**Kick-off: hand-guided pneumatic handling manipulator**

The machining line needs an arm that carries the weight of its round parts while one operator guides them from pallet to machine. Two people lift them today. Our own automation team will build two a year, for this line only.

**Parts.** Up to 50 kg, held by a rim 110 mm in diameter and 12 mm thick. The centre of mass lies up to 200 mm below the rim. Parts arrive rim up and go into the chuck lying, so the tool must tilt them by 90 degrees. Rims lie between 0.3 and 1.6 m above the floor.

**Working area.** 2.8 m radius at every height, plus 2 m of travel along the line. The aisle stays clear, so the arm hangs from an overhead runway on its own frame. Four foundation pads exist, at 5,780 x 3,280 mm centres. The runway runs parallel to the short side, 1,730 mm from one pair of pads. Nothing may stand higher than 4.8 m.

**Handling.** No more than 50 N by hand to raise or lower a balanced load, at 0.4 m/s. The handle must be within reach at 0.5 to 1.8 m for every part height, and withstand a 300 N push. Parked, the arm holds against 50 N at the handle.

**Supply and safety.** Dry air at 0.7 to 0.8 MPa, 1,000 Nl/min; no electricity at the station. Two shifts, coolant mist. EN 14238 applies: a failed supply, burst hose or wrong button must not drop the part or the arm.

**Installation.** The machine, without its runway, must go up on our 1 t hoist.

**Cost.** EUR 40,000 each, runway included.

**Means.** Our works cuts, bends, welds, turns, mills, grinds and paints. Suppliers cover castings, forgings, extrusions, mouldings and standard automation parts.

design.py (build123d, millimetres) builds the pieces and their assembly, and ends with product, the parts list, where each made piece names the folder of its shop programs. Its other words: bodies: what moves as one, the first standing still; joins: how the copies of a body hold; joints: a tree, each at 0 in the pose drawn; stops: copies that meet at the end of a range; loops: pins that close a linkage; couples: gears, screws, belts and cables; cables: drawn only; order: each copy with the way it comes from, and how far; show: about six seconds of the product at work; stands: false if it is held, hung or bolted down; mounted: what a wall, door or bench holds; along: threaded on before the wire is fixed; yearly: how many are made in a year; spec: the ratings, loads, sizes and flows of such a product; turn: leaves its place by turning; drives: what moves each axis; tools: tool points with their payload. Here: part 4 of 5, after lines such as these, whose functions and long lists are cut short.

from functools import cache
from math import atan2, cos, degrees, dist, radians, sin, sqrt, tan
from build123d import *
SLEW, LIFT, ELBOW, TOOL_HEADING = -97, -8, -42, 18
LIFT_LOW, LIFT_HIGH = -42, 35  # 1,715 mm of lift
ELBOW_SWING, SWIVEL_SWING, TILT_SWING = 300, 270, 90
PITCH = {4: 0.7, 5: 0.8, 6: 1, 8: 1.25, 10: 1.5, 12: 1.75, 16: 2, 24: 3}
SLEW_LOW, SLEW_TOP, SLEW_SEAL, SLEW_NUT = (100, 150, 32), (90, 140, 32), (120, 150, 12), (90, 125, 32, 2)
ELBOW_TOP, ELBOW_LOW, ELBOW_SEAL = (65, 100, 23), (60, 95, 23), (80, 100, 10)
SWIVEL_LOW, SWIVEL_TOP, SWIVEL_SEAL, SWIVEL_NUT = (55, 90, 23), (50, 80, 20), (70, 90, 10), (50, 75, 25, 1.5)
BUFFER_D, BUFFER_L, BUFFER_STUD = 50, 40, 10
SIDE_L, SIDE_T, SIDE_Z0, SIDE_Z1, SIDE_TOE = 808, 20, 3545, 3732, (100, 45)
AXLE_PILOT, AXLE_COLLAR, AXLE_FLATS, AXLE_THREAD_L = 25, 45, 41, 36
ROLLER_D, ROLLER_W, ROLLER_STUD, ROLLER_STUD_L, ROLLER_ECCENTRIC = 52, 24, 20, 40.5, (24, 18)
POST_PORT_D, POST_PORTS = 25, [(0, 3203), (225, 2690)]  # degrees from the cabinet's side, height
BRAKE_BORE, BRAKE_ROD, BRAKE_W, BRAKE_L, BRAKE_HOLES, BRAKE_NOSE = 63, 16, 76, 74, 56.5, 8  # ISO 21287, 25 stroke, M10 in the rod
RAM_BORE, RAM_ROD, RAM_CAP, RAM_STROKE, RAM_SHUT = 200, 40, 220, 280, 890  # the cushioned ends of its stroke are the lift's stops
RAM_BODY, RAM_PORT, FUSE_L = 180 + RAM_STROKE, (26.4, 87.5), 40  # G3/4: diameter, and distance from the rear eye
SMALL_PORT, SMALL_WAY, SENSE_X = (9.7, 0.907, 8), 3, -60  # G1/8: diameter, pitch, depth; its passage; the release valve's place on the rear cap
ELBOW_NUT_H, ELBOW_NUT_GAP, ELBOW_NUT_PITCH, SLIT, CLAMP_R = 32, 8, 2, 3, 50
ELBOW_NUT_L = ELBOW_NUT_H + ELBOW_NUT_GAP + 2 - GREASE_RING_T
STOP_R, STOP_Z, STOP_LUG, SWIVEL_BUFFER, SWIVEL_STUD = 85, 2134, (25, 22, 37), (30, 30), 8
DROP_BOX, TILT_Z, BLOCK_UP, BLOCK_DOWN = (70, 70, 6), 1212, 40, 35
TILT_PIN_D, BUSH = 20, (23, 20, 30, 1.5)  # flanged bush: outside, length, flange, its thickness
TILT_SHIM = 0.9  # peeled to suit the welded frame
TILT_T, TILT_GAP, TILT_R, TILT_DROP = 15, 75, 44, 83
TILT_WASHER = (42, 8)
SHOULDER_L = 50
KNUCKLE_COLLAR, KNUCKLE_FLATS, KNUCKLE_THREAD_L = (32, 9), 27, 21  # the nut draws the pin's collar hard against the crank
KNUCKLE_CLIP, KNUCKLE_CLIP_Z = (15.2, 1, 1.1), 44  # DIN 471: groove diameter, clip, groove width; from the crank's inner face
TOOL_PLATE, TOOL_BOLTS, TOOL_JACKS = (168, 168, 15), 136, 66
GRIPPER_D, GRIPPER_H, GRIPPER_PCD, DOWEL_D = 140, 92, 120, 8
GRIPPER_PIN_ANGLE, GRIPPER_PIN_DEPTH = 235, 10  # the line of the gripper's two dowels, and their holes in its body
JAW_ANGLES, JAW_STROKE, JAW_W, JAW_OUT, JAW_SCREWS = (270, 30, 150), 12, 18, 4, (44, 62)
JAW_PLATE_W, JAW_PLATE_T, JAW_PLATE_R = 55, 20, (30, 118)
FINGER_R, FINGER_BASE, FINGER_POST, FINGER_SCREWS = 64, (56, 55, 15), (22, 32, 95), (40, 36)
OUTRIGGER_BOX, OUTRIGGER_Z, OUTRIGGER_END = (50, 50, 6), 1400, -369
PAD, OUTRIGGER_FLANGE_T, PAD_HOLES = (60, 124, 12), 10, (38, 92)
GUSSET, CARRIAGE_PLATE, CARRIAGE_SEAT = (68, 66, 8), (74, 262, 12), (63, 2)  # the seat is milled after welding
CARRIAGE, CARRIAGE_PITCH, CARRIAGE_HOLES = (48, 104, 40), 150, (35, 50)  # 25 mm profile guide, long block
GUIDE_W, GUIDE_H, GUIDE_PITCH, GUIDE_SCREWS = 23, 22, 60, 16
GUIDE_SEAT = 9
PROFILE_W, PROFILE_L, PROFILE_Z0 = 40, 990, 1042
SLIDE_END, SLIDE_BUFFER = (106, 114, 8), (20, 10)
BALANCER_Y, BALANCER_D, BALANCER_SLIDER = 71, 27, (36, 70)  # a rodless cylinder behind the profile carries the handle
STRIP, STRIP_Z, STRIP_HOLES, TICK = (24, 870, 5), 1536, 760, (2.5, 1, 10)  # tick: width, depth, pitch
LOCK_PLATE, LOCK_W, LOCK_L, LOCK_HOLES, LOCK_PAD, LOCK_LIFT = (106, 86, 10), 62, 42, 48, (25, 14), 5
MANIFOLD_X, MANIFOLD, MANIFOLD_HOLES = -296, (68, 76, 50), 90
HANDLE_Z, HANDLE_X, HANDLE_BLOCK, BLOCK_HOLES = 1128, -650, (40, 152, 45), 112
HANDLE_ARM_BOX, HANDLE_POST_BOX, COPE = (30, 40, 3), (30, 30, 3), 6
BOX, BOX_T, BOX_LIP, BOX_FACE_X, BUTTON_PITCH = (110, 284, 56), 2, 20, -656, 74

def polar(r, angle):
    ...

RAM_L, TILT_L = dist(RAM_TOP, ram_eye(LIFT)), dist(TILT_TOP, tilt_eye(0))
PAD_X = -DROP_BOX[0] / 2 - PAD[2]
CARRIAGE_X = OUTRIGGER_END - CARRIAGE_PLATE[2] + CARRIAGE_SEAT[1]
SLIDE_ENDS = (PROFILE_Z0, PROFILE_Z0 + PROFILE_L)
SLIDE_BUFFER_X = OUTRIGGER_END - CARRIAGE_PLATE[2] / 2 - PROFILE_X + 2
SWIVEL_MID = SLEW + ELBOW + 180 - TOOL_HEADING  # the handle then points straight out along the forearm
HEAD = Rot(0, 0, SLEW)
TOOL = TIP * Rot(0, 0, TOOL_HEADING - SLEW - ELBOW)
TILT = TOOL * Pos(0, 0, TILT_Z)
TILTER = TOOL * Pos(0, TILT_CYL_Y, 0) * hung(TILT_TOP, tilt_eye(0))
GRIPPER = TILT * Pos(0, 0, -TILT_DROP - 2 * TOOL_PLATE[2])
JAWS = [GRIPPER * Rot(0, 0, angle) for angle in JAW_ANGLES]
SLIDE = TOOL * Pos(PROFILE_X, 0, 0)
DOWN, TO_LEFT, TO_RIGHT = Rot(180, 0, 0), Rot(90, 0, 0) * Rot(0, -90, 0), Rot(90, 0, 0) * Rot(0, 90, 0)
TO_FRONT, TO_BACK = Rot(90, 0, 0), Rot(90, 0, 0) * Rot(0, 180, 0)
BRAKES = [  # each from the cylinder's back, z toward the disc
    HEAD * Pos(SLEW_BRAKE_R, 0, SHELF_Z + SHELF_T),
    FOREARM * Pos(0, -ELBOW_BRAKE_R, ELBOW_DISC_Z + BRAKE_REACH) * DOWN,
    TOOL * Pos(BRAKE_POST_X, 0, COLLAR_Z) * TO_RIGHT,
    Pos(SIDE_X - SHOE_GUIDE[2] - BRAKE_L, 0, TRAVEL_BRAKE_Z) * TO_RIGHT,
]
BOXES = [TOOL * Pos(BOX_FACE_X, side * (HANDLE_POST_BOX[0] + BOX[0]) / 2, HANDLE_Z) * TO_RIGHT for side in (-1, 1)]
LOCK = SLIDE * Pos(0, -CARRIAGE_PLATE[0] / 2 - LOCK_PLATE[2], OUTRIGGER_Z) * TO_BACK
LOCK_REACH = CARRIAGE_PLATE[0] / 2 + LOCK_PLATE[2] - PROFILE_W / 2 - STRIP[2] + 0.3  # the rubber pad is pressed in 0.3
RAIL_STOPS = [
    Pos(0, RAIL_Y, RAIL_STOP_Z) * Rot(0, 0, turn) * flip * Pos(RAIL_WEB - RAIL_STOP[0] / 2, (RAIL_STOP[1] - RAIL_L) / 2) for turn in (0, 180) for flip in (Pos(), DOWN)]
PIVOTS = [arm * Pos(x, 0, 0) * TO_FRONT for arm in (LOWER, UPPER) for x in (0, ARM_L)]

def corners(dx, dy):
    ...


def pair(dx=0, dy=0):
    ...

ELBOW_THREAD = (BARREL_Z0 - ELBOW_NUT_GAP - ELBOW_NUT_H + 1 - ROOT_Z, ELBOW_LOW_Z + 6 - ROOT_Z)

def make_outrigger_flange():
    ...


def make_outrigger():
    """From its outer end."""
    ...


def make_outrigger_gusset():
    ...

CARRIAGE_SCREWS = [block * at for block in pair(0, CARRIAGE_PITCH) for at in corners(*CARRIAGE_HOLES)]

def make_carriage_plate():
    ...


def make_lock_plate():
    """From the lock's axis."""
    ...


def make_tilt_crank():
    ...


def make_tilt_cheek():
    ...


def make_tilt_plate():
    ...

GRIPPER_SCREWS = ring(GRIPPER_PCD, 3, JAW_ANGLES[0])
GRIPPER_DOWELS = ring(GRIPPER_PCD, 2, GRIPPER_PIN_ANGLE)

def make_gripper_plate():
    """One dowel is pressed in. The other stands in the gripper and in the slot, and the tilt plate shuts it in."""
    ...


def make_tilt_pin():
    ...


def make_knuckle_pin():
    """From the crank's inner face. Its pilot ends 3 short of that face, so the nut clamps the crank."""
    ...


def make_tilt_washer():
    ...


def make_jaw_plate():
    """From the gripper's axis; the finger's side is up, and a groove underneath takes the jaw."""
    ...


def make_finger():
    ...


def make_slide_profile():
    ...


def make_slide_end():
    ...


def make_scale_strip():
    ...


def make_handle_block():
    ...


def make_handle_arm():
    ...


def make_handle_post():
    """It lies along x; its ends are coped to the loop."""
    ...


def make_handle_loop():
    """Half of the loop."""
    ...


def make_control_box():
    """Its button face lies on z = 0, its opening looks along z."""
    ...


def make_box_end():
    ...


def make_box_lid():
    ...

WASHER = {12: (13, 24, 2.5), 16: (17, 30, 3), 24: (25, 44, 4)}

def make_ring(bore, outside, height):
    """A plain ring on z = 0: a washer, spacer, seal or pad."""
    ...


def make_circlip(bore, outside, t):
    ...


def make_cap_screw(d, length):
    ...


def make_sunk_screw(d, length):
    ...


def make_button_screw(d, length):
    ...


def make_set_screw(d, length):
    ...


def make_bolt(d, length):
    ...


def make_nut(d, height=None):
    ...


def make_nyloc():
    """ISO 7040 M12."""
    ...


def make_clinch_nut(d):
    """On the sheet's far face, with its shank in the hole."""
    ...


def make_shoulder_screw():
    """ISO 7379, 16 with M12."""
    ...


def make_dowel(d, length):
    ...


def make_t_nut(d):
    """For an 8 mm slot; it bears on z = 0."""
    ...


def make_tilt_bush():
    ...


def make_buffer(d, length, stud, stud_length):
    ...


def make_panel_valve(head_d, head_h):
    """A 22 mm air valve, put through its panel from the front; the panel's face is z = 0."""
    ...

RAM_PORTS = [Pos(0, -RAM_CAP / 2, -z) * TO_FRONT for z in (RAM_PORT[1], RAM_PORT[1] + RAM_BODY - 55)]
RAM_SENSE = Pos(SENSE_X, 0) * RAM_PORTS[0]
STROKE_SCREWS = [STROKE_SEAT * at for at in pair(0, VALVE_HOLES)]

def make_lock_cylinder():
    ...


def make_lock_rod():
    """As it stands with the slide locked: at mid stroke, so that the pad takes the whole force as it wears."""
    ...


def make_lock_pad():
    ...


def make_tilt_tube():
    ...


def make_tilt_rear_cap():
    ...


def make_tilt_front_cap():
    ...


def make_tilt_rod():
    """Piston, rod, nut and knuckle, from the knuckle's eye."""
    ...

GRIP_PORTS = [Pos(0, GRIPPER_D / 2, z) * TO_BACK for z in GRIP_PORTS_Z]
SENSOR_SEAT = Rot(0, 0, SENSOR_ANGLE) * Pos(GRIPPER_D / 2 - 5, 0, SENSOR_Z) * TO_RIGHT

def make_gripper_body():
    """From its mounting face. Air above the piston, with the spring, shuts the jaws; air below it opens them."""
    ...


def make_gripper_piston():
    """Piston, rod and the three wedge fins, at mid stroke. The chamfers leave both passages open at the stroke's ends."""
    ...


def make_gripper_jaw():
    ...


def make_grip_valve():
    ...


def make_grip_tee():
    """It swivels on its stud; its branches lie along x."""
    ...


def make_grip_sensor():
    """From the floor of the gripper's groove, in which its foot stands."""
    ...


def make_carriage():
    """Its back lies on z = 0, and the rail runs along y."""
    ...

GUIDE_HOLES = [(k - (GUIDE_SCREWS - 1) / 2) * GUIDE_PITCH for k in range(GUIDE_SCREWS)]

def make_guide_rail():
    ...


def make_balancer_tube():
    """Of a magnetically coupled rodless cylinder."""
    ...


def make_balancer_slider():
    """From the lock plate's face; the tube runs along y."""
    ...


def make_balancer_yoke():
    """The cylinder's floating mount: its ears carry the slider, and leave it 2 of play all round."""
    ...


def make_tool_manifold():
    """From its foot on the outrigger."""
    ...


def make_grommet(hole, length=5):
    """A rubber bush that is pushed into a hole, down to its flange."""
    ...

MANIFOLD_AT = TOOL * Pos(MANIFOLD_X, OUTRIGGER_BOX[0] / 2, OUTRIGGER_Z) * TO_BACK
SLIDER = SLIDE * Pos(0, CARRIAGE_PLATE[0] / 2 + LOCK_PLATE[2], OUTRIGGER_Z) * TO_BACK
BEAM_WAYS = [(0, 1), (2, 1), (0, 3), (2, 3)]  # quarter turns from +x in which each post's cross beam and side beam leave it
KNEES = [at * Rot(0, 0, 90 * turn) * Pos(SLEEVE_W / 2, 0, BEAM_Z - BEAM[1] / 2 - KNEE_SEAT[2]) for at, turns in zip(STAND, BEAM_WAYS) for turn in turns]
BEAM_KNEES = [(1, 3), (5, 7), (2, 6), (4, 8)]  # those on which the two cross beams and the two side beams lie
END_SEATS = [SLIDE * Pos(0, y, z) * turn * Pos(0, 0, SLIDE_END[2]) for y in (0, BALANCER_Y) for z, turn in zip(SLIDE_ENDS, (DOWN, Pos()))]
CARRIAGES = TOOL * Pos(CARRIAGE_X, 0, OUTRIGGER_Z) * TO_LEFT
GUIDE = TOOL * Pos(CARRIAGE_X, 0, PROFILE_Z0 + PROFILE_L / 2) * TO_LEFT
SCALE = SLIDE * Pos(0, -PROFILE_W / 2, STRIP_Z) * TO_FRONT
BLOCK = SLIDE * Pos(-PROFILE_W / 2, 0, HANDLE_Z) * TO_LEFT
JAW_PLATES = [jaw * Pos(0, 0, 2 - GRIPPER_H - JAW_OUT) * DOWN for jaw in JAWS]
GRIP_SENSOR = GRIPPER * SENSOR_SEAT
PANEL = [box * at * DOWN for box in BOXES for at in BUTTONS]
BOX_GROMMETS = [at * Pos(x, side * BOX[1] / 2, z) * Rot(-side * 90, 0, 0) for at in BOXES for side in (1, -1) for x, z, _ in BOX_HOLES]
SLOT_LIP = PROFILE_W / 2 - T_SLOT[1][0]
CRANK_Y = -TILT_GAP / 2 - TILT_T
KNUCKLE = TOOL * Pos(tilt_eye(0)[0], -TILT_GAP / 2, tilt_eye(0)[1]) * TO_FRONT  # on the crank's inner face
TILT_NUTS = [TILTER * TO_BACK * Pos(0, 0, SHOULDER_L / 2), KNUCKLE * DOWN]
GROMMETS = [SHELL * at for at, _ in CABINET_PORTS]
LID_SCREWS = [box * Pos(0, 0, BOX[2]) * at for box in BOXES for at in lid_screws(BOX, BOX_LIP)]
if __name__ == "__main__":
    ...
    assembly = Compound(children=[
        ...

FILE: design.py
        # Tilt
        TILTER * make_tilt_tube(),  # Tilt cylinder-1
        TILTER * make_tilt_rear_cap(),  # Tilt rear cap-1
        TILTER * make_tilt_front_cap(),  # Tilt front cap-1
        TILTER * Pos(0, 0, -TILT_L) * make_tilt_rod(),  # Tilt rod-1
        TILTER * TO_FRONT * Pos(0, 0, SHOULDER_L / 2) * make_shoulder_screw(),  # Cap bolt-1
        KNUCKLE * make_knuckle_pin(),  # Knuckle pin-1
        *[at * make_ring(*WASHER[12]) for at in TILT_NUTS],  # Pin washer
        *[at * Pos(0, 0, WASHER[12][2]) * make_nyloc() for at in TILT_NUTS],  # Pin nut
        KNUCKLE * Pos(0, 0, KNUCKLE_CLIP_Z) * DOWN * make_ring(*WASHER[16]),  # Knuckle washer-1
        KNUCKLE * Pos(0, 0, KNUCKLE_CLIP_Z) * make_circlip(KNUCKLE_CLIP[0], 21, KNUCKLE_CLIP[1]),  # Knuckle circlip-1
        *[TILT * turn * Pos(0, 0, DROP_BOX[1] / 2) * make_tilt_bush() for turn in (TO_FRONT, TO_BACK)],  # Tilt bush
        *[TILT * turn * Pos(0, 0, TILT_GAP / 2 - TILT_SHIM) * make_ring(TILT_PIN_D + 0.3, BUSH[2], TILT_SHIM) for turn in (TO_FRONT, TO_BACK)],  # Tilt shim
        TILT * TO_FRONT * make_tilt_pin(),  # Tilt pin-1
        *[TILT * turn * Pos(0, 0, -CRANK_Y) * make_tilt_washer() for turn in (TO_FRONT, TO_BACK)],  # Tilt washer
        *[TILT * turn * Pos(0, 0, TILT_WASHER[1] - CRANK_Y) * make_sunk_screw(8, 20) for turn in (TO_FRONT, TO_BACK)],  # Tilt screw
        TILT * Pos(0, -TILT_GAP / 2, 0) * TO_FRONT * make_tilt_crank(),  # Tilt crank-1
        TILT * Pos(0, -CRANK_Y, 0) * TO_FRONT * make_tilt_cheek(),  # Tilt cheek-1
        GRIPPER * Pos(0, 0, TOOL_PLATE[2]) * make_tilt_plate(),  # Tilt plate-1
        # Gripper
        GRIPPER * make_gripper_plate(),  # Gripper plate-1
        *[GRIPPER * at * DOWN * make_bolt(10, 50) for at in corners(TOOL_BOLTS, TOOL_BOLTS)],  # Plate bolt
        *[GRIPPER * Pos(0, 0, 2 * TOOL_PLATE[2]) * at * make_nut(10) for at in corners(TOOL_BOLTS, TOOL_BOLTS)],  # Plate nut
        *[GRIPPER * Pos(0, 0, TOOL_PLATE[2] + 45) * at * make_set_screw(10, 45) for at in pair(2 * TOOL_JACKS)],  # Levelling screw
        *[GRIPPER * Pos(0, 0, 2 * TOOL_PLATE[2]) * at * make_nut(10) for at in pair(2 * TOOL_JACKS)],  # Levelling nut
        *[GRIPPER * Pos(0, 0, TOOL_PLATE[2]) * at * make_sunk_screw(10, 30) for at in GRIPPER_SCREWS],  # Gripper screw
        *[GRIPPER * Pos(0, 0, gap - GRIPPER_PIN_DEPTH) * at * make_dowel(DOWEL_D, 24) for at, gap in zip(GRIPPER_DOWELS, (1, 0))],  # Gripper dowel
        GRIPPER * make_gripper_body(),  # Gripper body-1
        GRIPPER * make_gripper_piston(),  # Gripper piston-1
        GRIPPER * GRIP_PORTS[0] * make_grip_valve(),  # Grip valve-1
        GRIPPER * GRIP_PORTS[1] * make_grip_tee(),  # Grip tee-1
        GRIP_SENSOR * make_grip_sensor(),  # Grip sensor-1
        GRIP_SENSOR * Pos(0, 0, 26) * make_cap_screw(4, 35),  # Sensor screw-1
        *[at * make_gripper_jaw() for at in JAWS],  # Gripper jaw
        *[at * make_jaw_plate() for at in JAW_PLATES],  # Jaw plate
        *[at * Pos(r, 0, JAW_PLATE_T - 9) * make_cap_screw(8, 20) for at in JAW_PLATES for r in JAW_SCREWS],  # Jaw screw
        *[at * Pos(FINGER_R, 0, JAW_PLATE_T) * make_finger() for at in JAW_PLATES],  # Finger
        *[at * Pos(FINGER_R, 0, JAW_PLATE_T + FINGER_BASE[2] - 6.5) * hole * make_cap_screw(6, 20) for at in JAW_PLATES for hole in corners(*FINGER_SCREWS)],  # Finger screw
        # Outrigger
        TOOL * Pos(PAD_X, 0, OUTRIGGER_Z) * TO_LEFT * make_outrigger_flange(),  # Outrigger flange-1
        *[TOOL * Pos(PAD_X - OUTRIGGER_FLANGE_T, 0, OUTRIGGER_Z) * TO_LEFT * at * make_cap_screw(8, 20) for at in corners(*PAD_HOLES)],  # Outrigger screw
        TOOL * Pos(OUTRIGGER_END, 0, OUTRIGGER_Z) * make_outrigger(),  # Outrigger-1
        *[TOOL * Pos(OUTRIGGER_END, 0, OUTRIGGER_Z) * turn * Pos(0, GUSSET[2] / 2, OUTRIGGER_BOX[1] / 2) * TO_FRONT * make_outrigger_gusset() for turn in (Pos(), DOWN)],  # Outrigger gusset
        CARRIAGES * Pos(0, 0, CARRIAGE_X - OUTRIGGER_END) * make_carriage_plate(),  # Carriage plate-1
        *[CARRIAGES * at * make_carriage() for at in pair(0, CARRIAGE_PITCH)],  # Carriage
        *[CARRIAGES * Pos(0, 0, CARRIAGE_X - OUTRIGGER_END) * at * DOWN * make_cap_screw(6, 16) for at in CARRIAGE_SCREWS],  # Carriage screw
        *[SLIDE * Pos(0, y, OUTRIGGER_Z) * TO_FRONT * make_lock_plate() for y in (-CARRIAGE_PLATE[0] / 2, CARRIAGE_PLATE[0] / 2 + LOCK_PLATE[2])],  # Lock plate
        LOCK * Pos(0, 0, -LOCK_L) * make_lock_cylinder(),  # Lock cylinder-1
        LOCK * Pos(0, 0, -LOCK_L) * make_lock_rod(),  # Lock rod-1
        LOCK * Pos(0, 0, LOCK_REACH - LOCK_PAD[1]) * make_lock_pad(),  # Lock pad-1
        *[LOCK * Pos(0, 0, 6.5 - LOCK_L) * at * DOWN * make_cap_screw(6, 45) for at in corners(LOCK_HOLES, LOCK_HOLES)],  # Lock screw
        MANIFOLD_AT * make_tool_manifold(),  # Tool manifold-1
        *[MANIFOLD_AT * Pos(0, 0, 4) * at * make_cap_screw(6, 10) for at in pair(MANIFOLD_HOLES)],  # Manifold screw
        SLIDER * make_balancer_slider(),  # Balancer slider-1
        SLIDER * make_balancer_yoke(),  # Balancer yoke-1
        *[SLIDER * Pos(0, 0, 4) * at * make_cap_screw(6, 12) for at in corners(LOCK_HOLES, LOCK_HOLES)],  # Slider screw
        # Handle
        SLIDE * Pos(0, 0, PROFILE_Z0) * make_slide_profile(),  # Slide profile-1
        GUIDE * make_guide_rail(),  # Guide rail-1
        *[GUIDE * Pos(0, y, CARRIAGE[2] - GUIDE_H + GUIDE_SEAT) * DOWN * make_cap_screw(6, 25) for y in GUIDE_HOLES],  # Guide screw
        *[GUIDE * Pos(0, y, CARRIAGE[2] + SLOT_LIP) * DOWN * make_t_nut(6) for y in GUIDE_HOLES],  # Guide nut
        *[SLIDE * Pos(0, 0, z) * make_slide_end() for z in (SLIDE_ENDS[0] - SLIDE_END[2], SLIDE_ENDS[1])],  # Slide end
        *[at * make_cap_screw(8, 25) for at in END_SEATS],  # End screw
        *[SLIDE * Pos(SLIDE_BUFFER_X, 0, z) * turn * make_buffer(*SLIDE_BUFFER, 6, SLIDE_END[2]) for z, turn in zip(SLIDE_ENDS, (Pos(), DOWN))],  # Slide buffer
        SLIDE * Pos(0, BALANCER_Y, PROFILE_Z0) * make_balancer_tube(),  # Balancer tube-1
        SCALE * make_scale_strip(),  # Scale strip-1
        *[SCALE * Pos(0, 0, STRIP[2]) * at * make_sunk_screw(5, 16) for at in pair(0, STRIP_HOLES)],  # Strip screw
        *[SCALE * Pos(0, 0, -SLOT_LIP) * at * make_t_nut(5) for at in pair(0, STRIP_HOLES)],  # Strip nut
        BLOCK * make_handle_block(),  # Handle block-1
        *[BLOCK * Pos(0, 0, HANDLE_BLOCK[2] - 16) * at * make_cap_screw(8, 40) for at in pair(0, BLOCK_HOLES)],  # Block screw
        *[BLOCK * Pos(0, 0, -SLOT_LIP) * at * make_t_nut(8) for at in pair(0, BLOCK_HOLES)],  # Block nut
        TOOL * Pos(HANDLE_X + HANDLE_POST_BOX[0] / 2, 0, HANDLE_Z) * make_handle_arm(),  # Handle arm-1
        TOOL * Pos(HANDLE_X, 0, HANDLE_Z) * TO_FRONT * Rot(0, 0, 90) * make_handle_post(),  # Handle post-1
        *[TOOL * Pos(HANDLE_X, 0, HANDLE_Z) * turn * make_handle_loop() for turn in (TO_LEFT, TO_RIGHT)],  # Handle loop
        *[at * make_control_box() for at in BOXES],  # Control box
        *[at * Pos(0, y) * TO_FRONT * make_box_end() for at in BOXES for y in (BOX[1] / 2, BOX_T - BOX[1] / 2)],  # Box end
        *[at * make_grommet(32) for at in BOX_GROMMETS + GROMMETS[5:6]],  # Box grommet
        *[at * Pos(0, 0, BOX[2]) * make_box_lid() for at in BOXES],  # Box lid
        *[at * Pos(0, 0, BOX_T) * make_button_screw(4, 8) for at in LID_SCREWS],  # Lid screw
        *[at * Pos(0, 0, -BOX_T) * DOWN * make_clinch_nut(4) for at in LID_SCREWS],  # Lid nut
        PANEL[0] * make_panel_valve(16, 60),  # Brake lever-1
        PANEL[1] * make_panel_valve(40, 24),  # Stop button-1
        PANEL[2] * make_panel_valve(26, 56),  # Tilt selector-1
        *[at * make_panel_valve(24, 14) for at in PANEL[3:]],  # Push button
        *[at * Pos(0, 0, -BOX_T) * DOWN * make_nut(22) for at in PANEL],  # Button nut
    ])


# ---- What the product's tables are written with ----
def names(*items):
    """ "Deck" is Deck-1, "Boss 2" is Boss-2, and "Boss 1-4" is Boss-1 to Boss-4."""
    out = []
    for item in items:
        piece, _, numbers = item.rpartition(" ") if item[-1].isdigit() else (item, "", "1")
        first, _, last = numbers.partition("-")
        out += [f"{piece}-{k}" for k in range(int(first), int(last or first) + 1)]
    return out


def spot(frame, x=0, y=0, z=0):
    return [round(v, 3) for v in (frame * Pos(x, y, z)).position]


def way(frame, x=0, y=0, z=0):
    return [round(v, 6) for v in ((frame * Pos(x, y, z)).position - frame.position).normalized()]


def joined(kind, one, *others):
    return [[names(one)[0], other, kind] for other in names(*others)]


def paired(kind, ones, others):
    return [[a, b, kind] for a, b in zip(names(ones), names(others))]


def put(items, toward=None, travel=None):
    """A step of the order: what goes in, the way it comes from, and how far."""
    copies = [items] if items[0] == "@" else names(*items.split(", "))
    return {"put": copies, "from": toward, "travel": travel} if toward else {"put": copies}


def slipped(item, *moves):
    """A step for a piece that goes in by several straight moves, each (way, length), counted from its place outward."""
    return {"put": names(item), "path": [[round(v * length, 3) for v in toward] for toward, length in moves]}


def group(name, *steps):
    return {"group": name, "steps": list(steps)}


def made(name, material, finish):
    return {name: {"folder": name.lower().replace(" ", "_"), "material": material, "finish": finish}}


def all_made(material, finish, listed):
    return {key: value for name in listed.split(", ") for key, value in made(name, material, finish).items()}


def unit(name, finish, grams, material="steel", **more):
    return {"bought": name, "finish": finish, "material": material, "grams": grams, **more}


def thread(male, d, pitch, start, end, at=Pos()):
    return {"male": male, "d": d, "pitch": pitch, "from": spot(at, z=start), "to": spot(at, z=end)}


def small_port(at):
    return thread(False, *SMALL_PORT[:2], 0, -SMALL_PORT[2], at)


def taper_bearing(name, number, grams):
    return {f"{name} {part}": unit(f"tapered roller bearing {number}", "steel", round(grams * share)) for part, share in (("cup", 0.35), ("cone", 0.65))}


def hinge(name, on, moves, frame, **more):
    """A hinge about the frame's z."""
    return {"name": name, "type": "hinge", "on": on, "moves": moves, "at": spot(frame), "axis": way(frame, z=1), **more}


def slide(name, on, moves, frame, travel, **more):
    return {**hinge(name, on, moves, frame, range=[round(v, 2) for v in travel], **more), "type": "slide"}


def stop(joint, at, one, other):
    return {"joint": joint, "at": round(at, 2), "between": names(one, other)}


S235, S355, C45, DC01 = "mild steel S235", "structural steel S355", "steel C45", "steel DC01"
YELLOW, RED, GREY, ZINC, ALU, BLACK = "#eebb1c paint", "#5c2328 paint", "#9ba7a1 paint", "zinc steel", "aluminium", "black rubber"
UP, BELOW, RIGHT, LEFT, REAR, FRONT = [0, 0, 1], [0, 0, -1], [1, 0, 0], [-1, 0, 0], [0, 1, 0], [0, -1, 0]
AHEAD, BEHIND, PORT, STARBOARD = way(HEAD, x=1), way(HEAD, x=-1), way(HEAD, y=1), way(HEAD, y=-1)
TOOL_RIGHT, TOOL_LEFT, TOOL_REAR, TOOL_FRONT = way(TOOL, x=1), way(TOOL, x=-1), way(TOOL, y=1), way(TOOL, y=-1)
LIFT_RANGE = [LIFT_LOW - LIFT, LIFT_HIGH - LIFT]
RAM_RANGE = [RAM_SHUT - RAM_L, RAM_SHUT + RAM_STROKE - RAM_L]
ELBOW_RANGE = [-ELBOW_SWING / 2 - ELBOW, ELBOW_SWING / 2 - ELBOW]
SWIVEL_RANGE = [SWIVEL_MID - SWIVEL_SWING / 2, SWIVEL_MID + SWIVEL_SWING / 2]
JAW_RANGE = [-JAW_STROKE / 2, JAW_STROKE / 2]
BRAKE_NAMES = ["slew brake", "elbow brake", "swivel brake", "travel brake"]
PUCK_NAMES = ["Brake puck 1", "Brake puck 2", "Swivel puck", "Brake puck 3"]
GUIDE_NAMES = ["Brake guide 1", "Brake guide 2", "Brake guide 3", "Travel guide"]
RAM_NAME = "air cylinder ISO 15552 200 x 280, low friction, with adjustable end cushions, magnet, sensing port, long rod and eyes, 1 MPa"
TILT_NAME = "air cylinder ISO 15552 63 x 210 with clevis, bushed knuckle and throttled check valves, 1 MPa"
BRAKE_NAME = "single-acting compact air cylinder ISO 21287 63 x 25, with an 80 N return spring, 1 MPa"
LOCK_NAME = "single-acting compact air cylinder 50 x 10, with a 50 N return spring, 1 MPa"
LINING, EYE_NAME = "friction coefficient 0.4 or more, 8 MPa", "sealed double-row roller bearing NNF 5007"
PIVOT_NAME = "sealed double-row roller bearing NNF 5006 with snap ring"
GRIPPER_NAME = "double-acting three-jaw gripper air cylinder, 100 bore, 12 stroke a jaw, with a 1500 N closing spring, 0.4 to 0.8 MPa"
UNION_NAME, ROLLER_NAME = "two-passage rotary union for air, G1/2 and G1/8, with torque arm, 1 MPa", "eccentric track roller KRE 52"
BALANCER_NAME = "rodless air cylinder, magnetically coupled, 25 x 800, with floating mount, 0.7 MPa"

SCREWS = {  # screws and bolts are class 8.8 or better, and those without a lock nut are set with thread locker
    "ISO4762 M4x35": "Sensor screw", "ISO4762 M5x10": "Valve screw, Filter screw", "ISO4762 M5x16": "Stroke screw",
    "ISO4762 M6x10": "Manifold screw, Tee screw, Tab screw", "ISO4762 M6x12": "Hood screw, Slider screw",
    "ISO4762 M6x16": "Carriage screw, Keeper screw", "ISO4762 M6x20": "Union screw, Junction screw, Finger screw", "ISO4762 M6x25": "Guide screw", "ISO4762 M6x45": "Lock screw",
    "ISO4762 M8x12": "Cabinet screw", "ISO4762 M8x16": "Receiver screw", "ISO4762 M8x20": "Brake guide screw, Jaw screw, Outrigger screw",
    "ISO4762 M8x25": "Slew disc screw, End screw, Brake screw, Travel brake screw", "ISO4762 M8x35": "Clamp screw, Elbow brake screw",
    "ISO4762 M8x40": "Block screw", "ISO4762 M12x60": "Post screw",
    "ISO7380 M4x8": "Lid screw", "ISO7380 M5x10": "Door screw", "ISO4026 M10x45": "Levelling screw",
    "ISO2338 8x24": "Gripper dowel, Stop dowel", "ISO2338 10x24": "Disc dowel",
    "ISO10642 M5x16": "Strip screw", "ISO10642 M8x20": "Elbow disc screw, Tilt screw", "ISO10642 M10x30": "Gripper screw",
    "ISO4017 M10x25": "Pin screw", "ISO4017 M10x45": "Drop bolt", "ISO4017 M10x50": "Swivel bolt, Plate bolt", "ISO4017 M12x25": "Knee bolt",
    "ISO4017 M12x35": "Hanger bolt", "ISO4017 M12x45": "Stop bolt", "ISO4017 M16x50": "Rail bolt", "ISO4017 M16x60": "Jack screw", "ISO4017 M24x100": "Slew bolt",
    "ISO4032 M10": "Swivel nut, Drop nut, Levelling nut, Plate nut", "ISO4032 M16": "Rail nut, Jack nut", "ISO4032 M20x1.5": "Roller nut", "ISO4032 M24": "Axle nut, Slew nut",
    "ISO7040 M12": "Pin nut", "CLINCH M4": "Lid nut", "CLINCH M5": "Cabinet nut",
    "ISO7089 M12": "Pin washer", "ISO7089 M16": "Knuckle washer", "ISO7089 M24": "Axle washer, Slew washer",
}
PANEL_THREAD = [thread(True, 22, 1.5, 0, -14)]
PORT_MALE = thread(True, RAM_PORT[0], 1.814, 0, -12)  # G3/4
SMALL_MALE = thread(True, *SMALL_PORT[:2], 0, -6)  # G1/8


def post_steps(k):
    plates = [put(f"{name} {4 * k - 3 + n}", toward, 80) for name in ("Stand rib", "Sleeve plate") for n, toward in enumerate((RIGHT, REAR, LEFT, FRONT))]
    knees = [
        step for n in (2 * k - 1, 2 * k) for step in (
            group(
                f"knee {n}", put(f"Knee strut {n}"), put(f"Knee plate {2 * n - 1}", way(KNEES[n - 1], y=-1), 20), put(f"Knee plate {2 * n}", way(KNEES[n - 1], y=1), 20),
                put(f"Knee seat {n}", UP, 20)),
            put(f"@knee {n}", way(KNEES[n - 1], x=1), 120))]
    return group(f"post {k}", put(f"Stand base {k}"), put(f"Stand post {k}", UP, 30), *plates, *knees)


BEAM_HALVES = [("Cross beam 1", "Cross beam face 1"), ("Cross beam 2", "Cross beam face 2"), ("Side beam 1", "Side beam 2"), ("Side beam 3", "Side beam 4")]


def beam_steps(k):
    (one, other), knees = BEAM_HALVES[k], BEAM_KNEES[k]
    ends = [put(f"Beam end {n}", way(KNEES[n - 1], x=-1), 20) for n in knees]
    bolts = [slipped(f"Knee bolt {4 * n - 3 + m}", (UP, 30), (way(KNEES[n - 1], y=m % 2 - 0.5), 60)) for n in knees for m in range(4)]
    return [group(f"beam {k + 1}", put(one), put(other, FRONT if k < 2 else LEFT, 20), *ends), put(f"@beam {k + 1}", UP, 1000), *bolts]


def rail_steps(k):
    front, rear = 2 * k - 1, 2 * k
    return [
        group(
            f"rail {k}", put(f"Rail {front}"), put(f"Rail {rear}", LEFT, 20), put(f"Rail end {k}", FRONT, 30), put(f"Rail foot {front}-{rear}", BELOW, 30),
            put(f"Rail top {front}-{rear}", UP, 30)),
        put(f"Rail shim {front}-{rear}", UP, 20), put(f"@rail {k}", UP, 100)]


def stop_steps(k):
    out, inward = (RIGHT, LEFT) if k < 3 else (LEFT, RIGHT)
    return [
        group(f"rail stop {k}", put(f"Rail stop {k}"), put(f"Buffer {k}", way(RAIL_STOPS[k - 1], y=1), 20)), put(f"@rail stop {k}", inward, 60),
        put(f"Stop bolt {2 * k - 1}-{2 * k}", out, 60)]


def wheel_steps(k):
    out, inward = (RIGHT, LEFT) if k < 3 else (LEFT, RIGHT)
    return [
        put(f"Axle {k}", out, 70), put(f"Axle washer {k}", inward, 40), put(f"Axle nut {k}", inward, 40),
        group(f"wheel {k}", put(f"Wheel {k}"), put(f"Wheel inner ring {k}, Wheel outer ring {k}", out, 50), put(f"Wheel circlip {k}", out, 20)),
        put(f"@wheel {k}", out, 70), put(f"Axle circlip {k}", out, 20), put(f"Roller stud {k}, Roller {k}", UP, 60), put(f"Roller nut {k}", BELOW, 22)]


def hanger_steps(k):
    out, inward = (RIGHT, LEFT) if k < 3 else (LEFT, RIGHT)
    return [
        group(f"hanger {k}", put(f"Roller hanger {k}"), put(f"Roller stud {k + 4}, Roller {k + 4}", out, 60), put(f"Roller nut {k + 4}", inward, 30)),
        put(f"@hanger {k}", BELOW, 90), put(f"Hanger bolt {4 * k - 3}-{4 * k}", inward, 45)]


def jack_steps(k):
    return [group(f"jack {k}", put(f"Jack screw {k}"), put(f"Jack nut {k}", UP, 50)), put(f"@jack {k}", BELOW, 40)]


def brake_steps(k, *screws):
    out = way(BRAKES[k - 1], z=1)
    return group(
        f"brake {k}", put(f"Brake cylinder {k}, Brake rod {k}"), put(GUIDE_NAMES[k - 1], out, 20), *[put(item, out, 50) for item in screws], put(f"Brake shoe {k}", out, 50),
        put(PUCK_NAMES[k - 1], out, 10))


def bearing_steps(first, last):
    return [put(f"Pivot inner ring {k}, Pivot outer ring {k}", STARBOARD if k % 2 else PORT, 35) for k in range(first, last + 1)]


def pin_steps(pin, k, span):
    cap = [put(f"Pin cap {k}", PORT, 40), put(f"Pin screw {k}", PORT, 35)] if k <= len(PIVOTS) else []
    return [put(pin, STARBOARD, span + 10), put(f"Keeper screw {2 * k - 1}-{2 * k}", STARBOARD, 25), *cap]


def radial(name, toward, length, frame, count=6, start=30):
    """Screws or nuts in a flange's rim: along their axes, then outward."""
    return [slipped(f"{name} {k + 1}", (toward, length), (way(frame, *polar(1, start + 360 * k / count)), 150)) for k in range(count)]


def hose(d, *runs):
    """A black hose or sleeved bundle. Each run is a body, its frame and points in that frame; at each point it heads midway between the legs before and after it, or along a way given after it."""
    points = [(body, Vector(spot(frame, *p[:3])), Vector(way(frame, *p[3])) if p[3:] else None) for body, frame, *run in runs for p in run]
    legs = [(b[1] - a[1]).normalized() for a, b in zip(points, points[1:])]
    ways = [given or (a + b).normalized() for (_, _, given), a, b in zip(points, legs[:1] + legs, legs + legs[-1:])]
    return {"d": d, "finish": BLACK, "through": [[body, list(at), [round(v, 4) for v in toward]] for (body, at, _), toward in zip(points, ways)]}


product = {
    "name": "Pneumatic handling manipulator",
    "yearly": 2,
    "stands": False,
    "mounted": names("Stand base 1-4"),
    "pieces": {
        **all_made(S235, GREY, "Stand base, Stand post, Stand rib, Sleeve plate, Knee plate, Knee strut, Knee seat, Cross beam, Cross beam face, Side beam, Beam end"),
        **all_made(S355, RED, "Rail, Rail foot, Rail top, Rail end, Rail stop"),
        **all_made(S355, YELLOW, "Deck, Trolley side, Roller lug, Slew housing, Slew flange, Slew disc, Post, Post flange, Post foot, Upright, Cross plate, Cylinder lug"),
        **all_made(S355, YELLOW, "Mount bar, Brake shelf, Brake gusset, Brake apron, Lower arm, Upper arm, Arm ear, Tail plate, Boss, Cheek, Fork rib, Elbow barrel, Elbow disc"),
        **all_made(S355, YELLOW, "Forearm, Root side, Root plate, Root end, Elbow shelf, Crank side, Crank flange, Swivel housing, Drop plate, Brake post, Brake rib, Drop tube"),
        **all_made(S355, YELLOW, "Tilt block, Tilt lug, Lug spacer, Lug gusset, Hose tab, Outrigger pad, Outrigger flange, Outrigger, Outrigger gusset, Carriage plate, Lock plate"),
        **all_made(S355, YELLOW, "Tilt crank, Tilt cheek, Tilt plate, Gripper plate, Slide end, Rear rib, Buffer wedge, Stop lug, Stop block"),
        **all_made(S235, YELLOW, "Crank nose, Crank throat, Scale strip, Handle block, Handle arm, Handle post, Handle loop"),
        **all_made(DC01, YELLOW, "Hood, Cabinet, Cabinet side, Filter side, Cabinet door, Control box, Box end, Box lid"),
        **all_made(C45, ZINC, "Swivel spindle, Brake shoe, Tail spacer, Tilt washer, Jaw plate"), **all_made(S355, ZINC, "Slew spindle, Spindle flange"),
        **made("Wheel", C45, "blackened steel"), **made("Roller hanger", S355, "blackened steel"), **all_made("aluminium 6061-T6", ALU, "Brake guide, Travel guide"),
        **all_made(DC01, ZINC, "Rail shim, Slew shim"),
        "Knuckle pin": {"folder": "knuckle_pin", "material": "alloy steel 42CrMo4", "finish": ZINC, "threads": [thread(True, 12, PITCH[12], -KNUCKLE_THREAD_L, 0)]},
        "Axle": {"folder": "axle", "material": C45, "finish": "blackened steel", "threads": [thread(True, 24, PITCH[24], 4 - SIDE_T - AXLE_THREAD_L, 3 - SIDE_T)]},
        **all_made("alloy steel 42CrMo4", ZINC, "Head pin, Fork pin, Lug pin, Tail pin, Tilt pin, Pin cap"),
        **made("Finger", C45, YELLOW), **made("Tie rod", S235, "black paint"), **made("Slide profile", "aluminium 6063-T6", ALU),
        "Elbow spindle": {"folder": "elbow_spindle", "material": S355, "finish": "steel", "threads": [thread(True, ELBOW_LOW[0], ELBOW_NUT_PITCH, *ELBOW_THREAD)]},
        "Elbow nut": {"folder": "elbow_nut", "material": C45, "finish": YELLOW, "threads": [thread(False, ELBOW_LOW[0], ELBOW_NUT_PITCH, 0, ELBOW_NUT_L)]},
        **{name: {"bought": size, "finish": ZINC} for size, listed in SCREWS.items() for name in listed.split(", ")},
        **taper_bearing("Slew lower", "32020 X", 1900), **taper_bearing("Slew upper", "32018 X", 1750),
        **taper_bearing("Elbow upper", "32013 X", 630), **taper_bearing("Elbow lower", "32012 X", 590),
        **taper_bearing("Swivel lower", "32011 X", 560), **taper_bearing("Swivel upper", "32010 X", 380),
        "Wheel inner ring": unit("double-row ball bearing 3207-2RS/C3", "steel", 190), "Wheel outer ring": unit("double-row ball bearing 3207-2RS/C3", "steel", 250),
        "Pivot inner ring": unit(PIVOT_NAME, "steel", 190), "Pivot outer ring": unit(PIVOT_NAME, "steel", 160),
        "Eye inner ring": unit(EYE_NAME, "steel", 240), "Eye outer ring": unit(EYE_NAME, "steel", 210),
        "Slew grease ring": unit("Nilos ring 32018 XAV", "steel", 40), "Elbow grease ring": unit("Nilos ring 32012 XAV", "steel", 20),
        "Slew seal": unit("shaft seal DIN 3760 120x150x12", BLACK, 110, "rubber NBR"), "Elbow seal": unit("shaft seal DIN 3760 80x100x10", BLACK, 45, "rubber NBR"),
        "Swivel seal": unit("shaft seal DIN 3760 70x90x10", BLACK, 40, "rubber NBR"),
        "Slew lock nut": unit("lock nut KMT 18, M90x2", "steel", 1300, threads=[thread(False, SLEW_NUT[0], SLEW_NUT[3], 0, SLEW_NUT[2])]),
        "Swivel lock nut": unit("lock nut KMT 10, M50x1.5", "steel", 400, threads=[thread(False, SWIVEL_NUT[0], SWIVEL_NUT[3], 0, SWIVEL_NUT[2])]),
        "Axle circlip": unit("circlip DIN 471 35x1.5", "blackened steel", 4, "spring steel", flexible=True),
        "Knuckle circlip": unit("circlip DIN 471 16x1", "blackened steel", 1, "spring steel", flexible=True),
        "Wheel circlip": unit("circlip DIN 472 72x2.5", "blackened steel", 18, "spring steel", flexible=True),
        "Grease nipple": unit("grease nipple DIN 71412 M8", ZINC, 6, threads=[thread(True, 8, 1.25, 0, -6)]),
        "Roller stud": unit(ROLLER_NAME, "steel", 220, threads=[thread(True, ROLLER_STUD, 1.5, 22 - ROLLER_STUD_L, -ROLLER_STUD_L)]), "Roller": unit(ROLLER_NAME, "steel", 260),
        "Buffer": unit("rubber buffer 50 x 40 with M10 stud", BLACK, 120, "rubber NR", threads=[thread(True, 10, 1.5, 0, -BUFFER_STUD)]),
        "Slide buffer": unit("rubber buffer 20 x 10 with M6 stud", BLACK, 10, "rubber NR", threads=[thread(True, 6, 1, 0, -SLIDE_END[2])]),
        "Elbow buffer": unit("rubber crane buffer 63 x 50 with M10 stud, 200 J", BLACK, 260, "rubber NR", threads=[thread(True, 10, 1.5, 0, -BUFFER_STUD)]),
        "Swivel buffer": unit("polyurethane buffer 30 x 30 with M8 stud, 80 Shore A", "black plastic", 35, "TPU", threads=[thread(True, 8, 1.25, 0, -SWIVEL_STUD)]),
        "Union rotor": unit(UNION_NAME, "steel", 550), "Union housing": unit(UNION_NAME, ALU, 350, "aluminium"),
        "Air inlet": unit("bulkhead quick coupling for air with non-return valve, 12 bore, for a 22 mm panel hole", "blackened steel", 130, threads=PANEL_THREAD),
        "Dump valve": unit("lockable vented ball valve for air G1/2, 1.6 MPa", ALU, 450, "aluminium"),
        "Brake lever": unit("lever 3/2 air valve for a 22 mm panel hole", "chrome", 110, "zinc", threads=PANEL_THREAD),
        "Tilt selector": unit("selector 3/2 air valve for a 22 mm panel hole", "black plastic", 90, "PA6", threads=PANEL_THREAD),
        "Stop button": unit("latching mushroom 3/2 air valve for a 22 mm panel hole", "red plastic", 90, "PA6", threads=PANEL_THREAD),
        "Push button": unit("push-button 3/2 air valve for a 22 mm panel hole", "green plastic", 70, "PA6", threads=PANEL_THREAD),
        **{name: unit("panel nut M22x1.5", ZINC, 12, threads=[thread(False, 22, 1.5, 0, 5)]) for name in ("Hood nut", "Button nut")},
        "Balance regulator": unit("precision air regulator G1/4, 0.01 to 0.8 MPa", ALU, 450, "aluminium"),
        "Booster": unit("high-relief pilot air regulator G3/4, 4000 Nl/min", ALU, 850, "aluminium"),
        "Intensifier": unit("air pressure intensifier 2:1 with regulator, 0.2 to 1 MPa", ALU, 850, "aluminium"),
        "Valve block": unit("air logic manifold: load, brake, tilt, slide lock and two-hand grip valves, pressure monitor and piloted check valves", ALU, 900, "aluminium"),
        "Release valve": unit("adjustable pressure sequence air valve with G1/8 stud, 0.1 to 0.8 MPa", ALU, 120, "aluminium", threads=[SMALL_MALE]),
        "Stroke valve": unit("magnet-operated 3/2 air valve, normally open, with foot", "black plastic", 70, "PA6"),
        "Grip sensor": unit("magnet-operated 3/2 air valve for a sensor groove", "black plastic", 25, "PA6"),
        "Grip valve": unit("piloted air check valve G1/8 with swivel ports", ALU, 45, "aluminium", threads=[SMALL_MALE]),
        "Grip tee": unit("swivelling push-in air tee G1/8, for a 6 mm and a 4 mm tube", "chrome", 25, "brass", threads=[SMALL_MALE]),
        "Filter regulator": unit("air filter regulator G1/2, 5 micron, reverse flow, with gauge", ALU, 700, "aluminium"),
        "Receiver": unit("air receiver 6 litres with safety valve and drain, 1.1 MPa", YELLOW, 6500),
        "Lift cylinder": unit(RAM_NAME, ALU, 19500, "aluminium", threads=[
            *[thread(False, RAM_PORT[0], 1.814, 0, -16, at) for at in RAM_PORTS], small_port(RAM_SENSE), *[thread(False, 5, 0.8, 0, -15, at) for at in STROKE_SCREWS]]),
        "Lift rod": unit(RAM_NAME, "chrome", 11500),
        "Lock valve": unit("piloted air check valve G3/4 with a piloted 1.5 mm bleed", ALU, 250, "aluminium", threads=[PORT_MALE]),
        "Air fuse": unit("excess-flow air shut-off valve G3/4, set to 1.5 times the lift's speed", ALU, 130, "aluminium", threads=[PORT_MALE, thread(False, RAM_PORT[0], 1.814, FUSE_L, FUSE_L - 16)]),
        "Silencer": unit("air silencer G3/4", "brass", 90, "brass", threads=[PORT_MALE]),
        "Brake cylinder": unit(BRAKE_NAME, ALU, 650, "aluminium", threads=[thread(False, 8, 1.25, z, z + 16, at) for at in corners(BRAKE_HOLES, BRAKE_HOLES) for z in (0, BRAKE_L - 16)]),
        "Brake rod": unit(BRAKE_NAME, "chrome", 300, threads=[thread(False, 10, 1.5, -3, -18, Pos(0, 0, BRAKE_L + BRAKE_NOSE))]),
        "Brake puck": unit(f"friction lining 39 x 6, {LINING}", "dark grey plastic", 14, "phenolic laminate"),
        "Swivel puck": unit(f"friction lining 39 x 6 for a 166 drum, {LINING}", "dark grey plastic", 15, "phenolic laminate"),
        **{f"{name} grommet": unit(f"rubber grommet for a {d} mm hole", BLACK, d // 6, "rubber NBR") for name, d in (("Hose", 20), ("Supply", 25), ("Post", POST_PORT_D), ("Box", 32), ("Bundle", 42))},
        "Slot trim": unit("rubber edge trim, 345 long", BLACK, 30, "rubber NBR"), "Nose trim": unit("rubber edge trim, 245 long", BLACK, 18, "rubber NBR"),
        "Hose junction": unit("air manifold block with conduit glands", ALU, 220, "aluminium"), "Hose clamp": unit("P-clip 23", ZINC, 15),
        "Tilt cylinder": unit(TILT_NAME, ALU, 1000, "aluminium"), "Tilt rear cap": unit(TILT_NAME, "dark grey paint", 650, "aluminium"),
        "Tilt front cap": unit(TILT_NAME, "dark grey paint", 450, "aluminium"), "Tilt rod": unit(TILT_NAME, "steel", 1400),
        "Cap bolt": unit("shoulder screw ISO 7379 16 x 50", ZINC, 125, threads=[thread(True, 12, 1.75, -SHOULDER_L, -SHOULDER_L - 18)]),
        "Tilt bush": unit("flanged wrapped bronze bush 20 x 23 x 20", "bronze", 20, "phosphor bronze"), "Tilt shim": unit("laminated shim 20 x 30", "steel", 3, "stainless steel 304"),
        "Gripper body": unit(GRIPPER_NAME, ALU, 2600, "aluminium", threads=[
            *[thread(False, 10, 1.5, 0, -20, at) for at in GRIPPER_SCREWS], *[small_port(at) for at in GRIP_PORTS], thread(False, 4, 0.7, 0, -12, SENSOR_SEAT)]),
        "Gripper piston": unit(GRIPPER_NAME, "steel", 600),
        "Gripper jaw": unit(GRIPPER_NAME, "steel", 190, threads=[thread(False, 8, 1.25, 0, -16, Pos(r, 0, -GRIPPER_H - JAW_OUT) * DOWN) for r in JAW_SCREWS]),
        "Carriage": unit("linear guide carriage HGH25HA", "blackened steel", 690, threads=[thread(False, 6, 1, 0, 8, at) for at in corners(*CARRIAGE_HOLES)]),
        "Guide rail": unit("linear guide rail HGR25, 988 long", "steel", 3170),
        **{name: unit(f"T-slot nut 8, M{d}", ZINC, 10, threads=[thread(False, d, PITCH[d], 0, -6.5)]) for name, d in (("Strip nut", 5), ("Guide nut", 6), ("Block nut", 8))},
        "Lock cylinder": unit(LOCK_NAME, ALU, 280, "aluminium"),
        "Lock rod": unit(LOCK_NAME, "chrome", 130, threads=[thread(True, 8, 1.25, 0, 8, Pos(0, 0, LOCK_L + LOCK_REACH - LOCK_PAD[1]))]),
        "Lock pad": unit("rubber pad 25 x 14 with M8 insert", BLACK, 15, "rubber NBR", threads=[thread(False, 8, 1.25, 0, 10)]),
        "Tool manifold": unit("air manifold with the handle's balance regulator and the slide lock's piloted check valve", ALU, 600, "aluminium"),
        "Tee block": unit("air manifold block with two throttles", ALU, 150, "aluminium"),
        "Balancer slider": unit(BALANCER_NAME, ALU, 350, "aluminium"), "Balancer yoke": unit(BALANCER_NAME, ALU, 150, "aluminium"),
        "Balancer tube": unit(BALANCER_NAME, "steel", 950, threads=[thread(False, 8, 1.25, z, z + 20) for z in (0, PROFILE_L - 20)]),
    },
    "bodies": {
        "runway": names(
            "Stand base 1-4", "Stand post 1-4", "Stand rib 1-16", "Sleeve plate 1-16", "Knee plate 1-16", "Knee strut 1-8", "Knee seat 1-8", "Knee bolt 1-32",
            "Cross beam 1-2", "Cross beam face 1-2", "Side beam 1-4", "Beam end 1-8",
            "Rail 1-4", "Rail foot 1-4", "Rail shim 1-4", "Rail top 1-4", "Rail end 1-2", "Rail stop 1-4", "Stop bolt 1-8", "Buffer 1-4", "Rail bolt 1-8", "Rail nut 1-8"),
        "trolley": names(
            "Deck", "Trolley side 1-2", "Tie rod 1-2", "Roller lug 1-4", "Roller stud 1-8", "Roller nut 1-8", "Axle 1-4", "Axle washer 1-4", "Axle nut 1-4",
            "Axle circlip 1-4", "Wheel inner ring 1-4", "Hood", "Hood screw 1-4", "Air inlet", "Hood nut", "Hose grommet 4", "Union housing", "Slew housing", "Slew flange",
            "Slew bolt 1-4", "Slew washer 1-8", "Slew nut 1-4", "Slew disc", "Slew disc screw 1-6", "Slew seal", "Slew lower cup", "Slew upper cup", "Grease nipple",
            "Slew shim 1-4", "Jack screw 1-4", "Jack nut 1-4", "Roller hanger 1-4", "Hanger bolt 1-16",
            "Brake cylinder 4", "Travel guide", "Brake guide screw 9-12", "Travel brake screw 1-4"),
        **{f"wheel {k}": names(f"Wheel {k}", f"Wheel outer ring {k}", f"Wheel circlip {k}") for k in range(1, 5)},
        **{f"roller {k}": names(f"Roller {k}") for k in range(1, 9)},
        "head": names(
            "Slew spindle", "Spindle flange", "Slew lower cone", "Slew upper cone", "Slew grease ring", "Slew lock nut", "Union rotor", "Union screw 1-3", "Post", "Post flange",
            "Post screw 1-8", "Post foot", "Upright 1-2", "Cross plate", "Cylinder lug 1-2", "Mount bar 1-4", "Brake shelf", "Brake gusset", "Brake apron", "Brake cylinder",
            "Brake guide", "Brake screw 1-4", "Brake guide screw 1-4", "Cabinet", "Cabinet side", "Filter side", "Cabinet door", "Door screw 1-4", "Cabinet screw 1-4",
            "Balance regulator 1-2", "Booster", "Valve block", "Intensifier", "Dump valve", "Valve screw 1-12", "Cabinet nut 1-16",
            "Hose grommet 1-3", "Supply grommet 1-2", "Box grommet 5", "Bundle grommet", "Post grommet 1-2",
            "Filter regulator", "Filter screw 1-2", "Receiver", "Receiver screw 1-4", "Head pin 1-2", "Lug pin", "Keeper screw 9-10",
            *[f"{name} {k}" for name in ("Pin cap", "Pin screw") for k in (1, 3)], *[f"{name} {k}" for name in ("Pivot inner ring", "Keeper screw") for k in ("1-2", "5-6")]),
        "lower arm": names("Lower arm", "Slot trim 1-2", "Boss 1-2", "Tail plate 1-2", "Arm ear 1-2", "Pivot outer ring 1-4", "Tail pin", "Tail spacer 1-2", "Eye inner ring", "Keeper screw 11-12"),
        "upper arm": names("Upper arm", "Boss 3-4", "Arm ear 3-6", "Pivot outer ring 5-8"),
        "lift cylinder": names("Lift cylinder", "Air fuse 1-2", "Lock valve", "Silencer", "Release valve", "Stroke valve", "Stroke screw 1-2"),
        "lift rod": names("Lift rod", "Eye outer ring"),
        "fork": names(
            "Cheek 1-2", "Fork rib 1-2", "Rear rib 1-2", "Elbow barrel", "Elbow disc", "Elbow disc screw 1-6", "Disc dowel 1-2", "Elbow seal", "Elbow upper cup", "Elbow lower cup",
            "Grease nipple 2", "Fork pin 1-2", "Buffer wedge 1-2", "Elbow buffer 1-2",
            *[f"{name} {k}" for name in ("Pin cap", "Pin screw") for k in (2, 4)], *[f"{name} {k}" for name in ("Pivot inner ring", "Keeper screw") for k in ("3-4", "7-8")]),
        "forearm": names(
            "Forearm", "Elbow spindle", "Elbow upper cone", "Elbow lower cone", "Elbow grease ring", "Elbow nut", "Clamp screw", "Root side 1-2", "Root plate 1-2",
            "Root end", "Slot trim 3", "Nose trim", "Stop lug", "Brake guide 2", "Elbow brake screw 1-4",
            "Elbow shelf", "Brake cylinder 2", "Crank side 1-2", "Crank nose", "Crank throat", "Crank flange", "Swivel housing", "Swivel bolt 1-6",
            "Swivel nut 1-6", "Levelling screw 1-6", "Levelling nut 1-6", "Swivel seal", "Swivel lower cup", "Swivel upper cup"),
        "drop tube": names(
            "Drop tube", "Swivel spindle", "Swivel lower cone", "Swivel upper cone", "Swivel lock nut", "Drop bolt 1-6", "Drop nut 1-5", "Drop plate", "Brake post",
            "Brake cylinder 3", "Brake screw 5-8", "Hose junction", "Junction screw 1-2", "Tilt block", "Tilt bush 1-2", "Tilt lug", "Lug spacer", "Hose tab", "Hose clamp",
            "Tab screw", "Outrigger pad", "Outrigger flange", "Outrigger screw 1-4", "Outrigger", "Outrigger gusset 1-2", "Carriage plate", "Carriage 1-2",
            "Carriage screw 1-8", "Lock plate 1-2", "Lock cylinder", "Lock screw 1-4", "Tool manifold", "Manifold screw 1-2", "Tee block", "Tee screw 1-2",
            "Balancer slider", "Balancer yoke", "Slider screw 1-4", "Brake guide 3", "Brake guide screw 5-8", "Brake rib 1-2", "Lug gusset",
            "Stop block", "Stop dowel 1-2", "Swivel buffer 1-2"),
        **{name: names(f"Brake rod {k}", f"Brake shoe {k}", PUCK_NAMES[k - 1]) for k, name in enumerate(BRAKE_NAMES, 1)},
        "tilt cylinder": names("Tilt cylinder", "Tilt rear cap", "Tilt front cap", "Cap bolt", "Pin washer 1", "Pin nut 1"),
        "tilt rod": names("Tilt rod"),
        "gripper": names(
            "Tilt crank", "Tilt cheek", "Tilt plate", "Tilt pin", "Tilt washer 1-2", "Tilt screw 1-2", "Knuckle pin", "Pin washer 2", "Pin nut 2", "Gripper plate",
            "Plate bolt 1-4", "Plate nut 1-4", "Levelling screw 7-8", "Levelling nut 7-8", "Gripper screw 1-3", "Gripper dowel 1-2", "Gripper body",
            "Knuckle washer", "Knuckle circlip", "Tilt shim 1-2", "Grip valve", "Grip tee", "Grip sensor", "Sensor screw"),
        "gripper piston": names("Gripper piston"),
        **{f"jaw {k}": names(f"Gripper jaw {k}", f"Jaw plate {k}", f"Finger {k}", f"Jaw screw {2 * k - 1}-{2 * k}", f"Finger screw {4 * k - 3}-{4 * k}") for k in (1, 2, 3)},
        "lock": names("Lock rod", "Lock pad"),
        "handle": names(
            "Slide profile", "Guide rail", "Guide screw 1-16", "Guide nut 1-16", "Slide end 1-2", "End screw 1-4", "Balancer tube", "Scale strip", "Strip screw 1-2", "Strip nut 1-2",
            "Handle block", "Block screw 1-2", "Block nut 1-2", "Handle arm", "Handle post", "Handle loop 1-2", "Control box 1-2", "Box end 1-4", "Box lid 1-2",
            "Box grommet 1-4", "Lid screw 1-8", "Lid nut 1-8", "Brake lever", "Stop button", "Tilt selector", "Push button 1-5", "Button nut 1-8", "Slide buffer 1-2"),
    },
    "joins": [  # all welds are MAG fillet welds
        *[join for k in range(1, 5) for join in joined("weld", f"Stand post {k}", f"Stand base {k}", f"Sleeve plate {4 * k - 3}-{4 * k}", f"Stand rib {4 * k - 3}-{4 * k}")],
        *[join for n, turn in enumerate(sum(BEAM_WAYS, ())) for join in joined("weld", f"Sleeve plate {n // 2 * 4 + 1 + turn}", f"Knee plate {2 * n + 1}-{2 * n + 2}", f"Knee seat {n + 1}")],
        *[join for k in range(1, 9) for one in ("Knee strut", "Knee seat") for join in joined("weld", f"{one} {k}", f"Knee plate {2 * k - 1}-{2 * k}")],
        *[join for one, other in BEAM_HALVES for join in joined("weld", one, other)],
        *[join for halves, knees in zip(BEAM_HALVES, BEAM_KNEES) for n in knees for join in joined("weld", f"Beam end {n}", *halves)],
        *joined("weld", "Rail 1", "Rail 2"), *joined("weld", "Rail 3", "Rail 4"),
        *[join for k, ends in enumerate(["1-2"] * 2 + ["3-4"] * 2) for join in joined("weld", f"Rail {k + 1}", f"Rail foot {ends}", f"Rail top {ends}", f"Rail end {k // 2 + 1}")],
        *joined("weld", "Trolley side 1", "Deck", "Tie rod 1-2", "Roller lug 1-2"), *joined("weld", "Trolley side 2", "Deck", "Tie rod 1-2", "Roller lug 3-4"),
        *paired("press", "Wheel 1-4", "Wheel outer ring 1-4"), *paired("press", "Axle 1-4", "Wheel inner ring 1-4"),
        *joined("weld", "Slew housing", "Slew flange"), *joined("press", "Slew housing", "Slew lower cup", "Slew upper cup", "Slew seal"),
        *joined("weld", "Slew spindle", "Spindle flange"), *joined("press", "Slew spindle", "Slew lower cone", "Slew upper cone"),
        *joined("weld", "Post", "Post flange", "Post foot", "Cylinder lug 1-2", "Mount bar 1-4", "Brake shelf", "Brake gusset"),
        *joined("weld", "Brake shelf", "Brake gusset", "Brake apron"), *joined("weld", "Brake gusset", "Brake apron"),
        *joined("weld", "Post foot", "Upright 1-2"), *joined("weld", "Cross plate", "Upright 1-2"), *joined("weld", "Cabinet", "Cabinet side", "Filter side"),
        *joined("press", "Cabinet", "Cabinet nut 1-14"), *joined("press", "Filter side", "Cabinet nut 15-16"), *joined("press", "Lift rod", "Eye outer ring"),
        *[join for k, puck in enumerate(PUCK_NAMES, 1) for join in joined("glue", f"Brake shoe {k}", puck)],
        *joined("weld", "Lower arm", "Tail plate 1-2", "Arm ear 1-2"), *joined("weld", "Upper arm", "Arm ear 3-6"), *joined("weld", "Boss 1", "Tail plate 1-2"),
        *[join for k in (2, 3, 4) for join in joined("weld", f"Boss {k}", f"Arm ear {2 * k - 3}-{2 * k - 2}")],
        *[join for k in (1, 2, 3, 4) for join in joined("press", f"Boss {k}", f"Pivot outer ring {2 * k - 1}-{2 * k}")],
        *[join for one in ("Elbow barrel", "Cheek 1", "Cheek 2") for join in joined("weld", one, "Fork rib 1-2", "Rear rib 1-2")],
        *paired("weld", "Cheek 1-2", "Buffer wedge 1-2"), *joined("press", "Elbow barrel", "Disc dowel 1-2"), *joined("weld", "Swivel housing", "Stop lug"),
        *joined("press", "Elbow barrel", "Elbow upper cup", "Elbow lower cup", "Elbow seal"), *joined("press", "Elbow spindle", "Elbow upper cone", "Elbow lower cone"),
        *joined("weld", "Forearm", "Root plate 1-2", "Root side 1-2", "Crank side 1-2"), *joined("weld", "Elbow spindle", "Root plate 1-2"),
        *[join for k in (1, 2) for join in joined("weld", f"Root side {k}", "Root plate 1-2", "Root end")], *joined("weld", "Root side 1", "Elbow shelf"),
        *[join for k in (1, 2) for join in joined("weld", f"Crank side {k}", "Crank nose", "Crank throat", "Crank flange")],
        *joined("press", "Swivel housing", "Swivel lower cup", "Swivel upper cup", "Swivel seal"), *joined("press", "Swivel spindle", "Swivel lower cone", "Swivel upper cone", "Stop dowel 1-2"),
        *joined("weld", "Drop tube", "Drop plate", "Tilt block", "Lug spacer", "Lug gusset", "Hose tab", "Outrigger pad"),
        *joined("weld", "Drop plate", "Brake post", "Brake rib 1-2"), *joined("weld", "Brake post", "Brake rib 1-2"),
        *joined("weld", "Tilt lug", "Lug spacer", "Lug gusset"), *joined("press", "Tilt block", "Tilt bush 1-2"),
        *joined("weld", "Tilt plate", "Tilt crank", "Tilt cheek"), *joined("press", "Gripper plate", "Gripper dowel 1"),
        *joined("glue", "Tilt crank", "Tilt shim 1"), *joined("glue", "Tilt cheek", "Tilt shim 2"),
        *joined("weld", "Outrigger", "Outrigger flange", "Carriage plate", "Outrigger gusset 1-2"), *joined("weld", "Carriage plate", "Outrigger gusset 1-2", "Lock plate 1-2"),
        *joined("weld", "Handle arm", "Handle block"), *joined("weld", "Handle post", "Handle arm", "Handle loop 1-2", "Control box 1-2"), *joined("weld", "Handle loop 1", "Handle loop 2"),
        *joined("weld", "Control box 1", "Box end 1-2"), *joined("weld", "Control box 2", "Box end 3-4"),
        *joined("press", "Control box 1", "Lid nut 1-4"), *joined("press", "Control box 2", "Lid nut 5-8"),
        # Grommets and trims are pushed in and hold by an inner lip that isn't drawn
        *joined("press", "Cabinet", "Hose grommet 1-3", "Supply grommet 1-2", "Box grommet 5", "Bundle grommet"), *joined("press", "Hood", "Hose grommet 4"),
        *paired("press", "Box end 1-4", "Box grommet 1-4"), *joined("press", "Post", "Post grommet 1-2"),
        *joined("press", "Lower arm", "Slot trim 1-2"), *joined("press", "Forearm", "Slot trim 3"), *joined("press", "Crank nose", "Nose trim"),
    ],
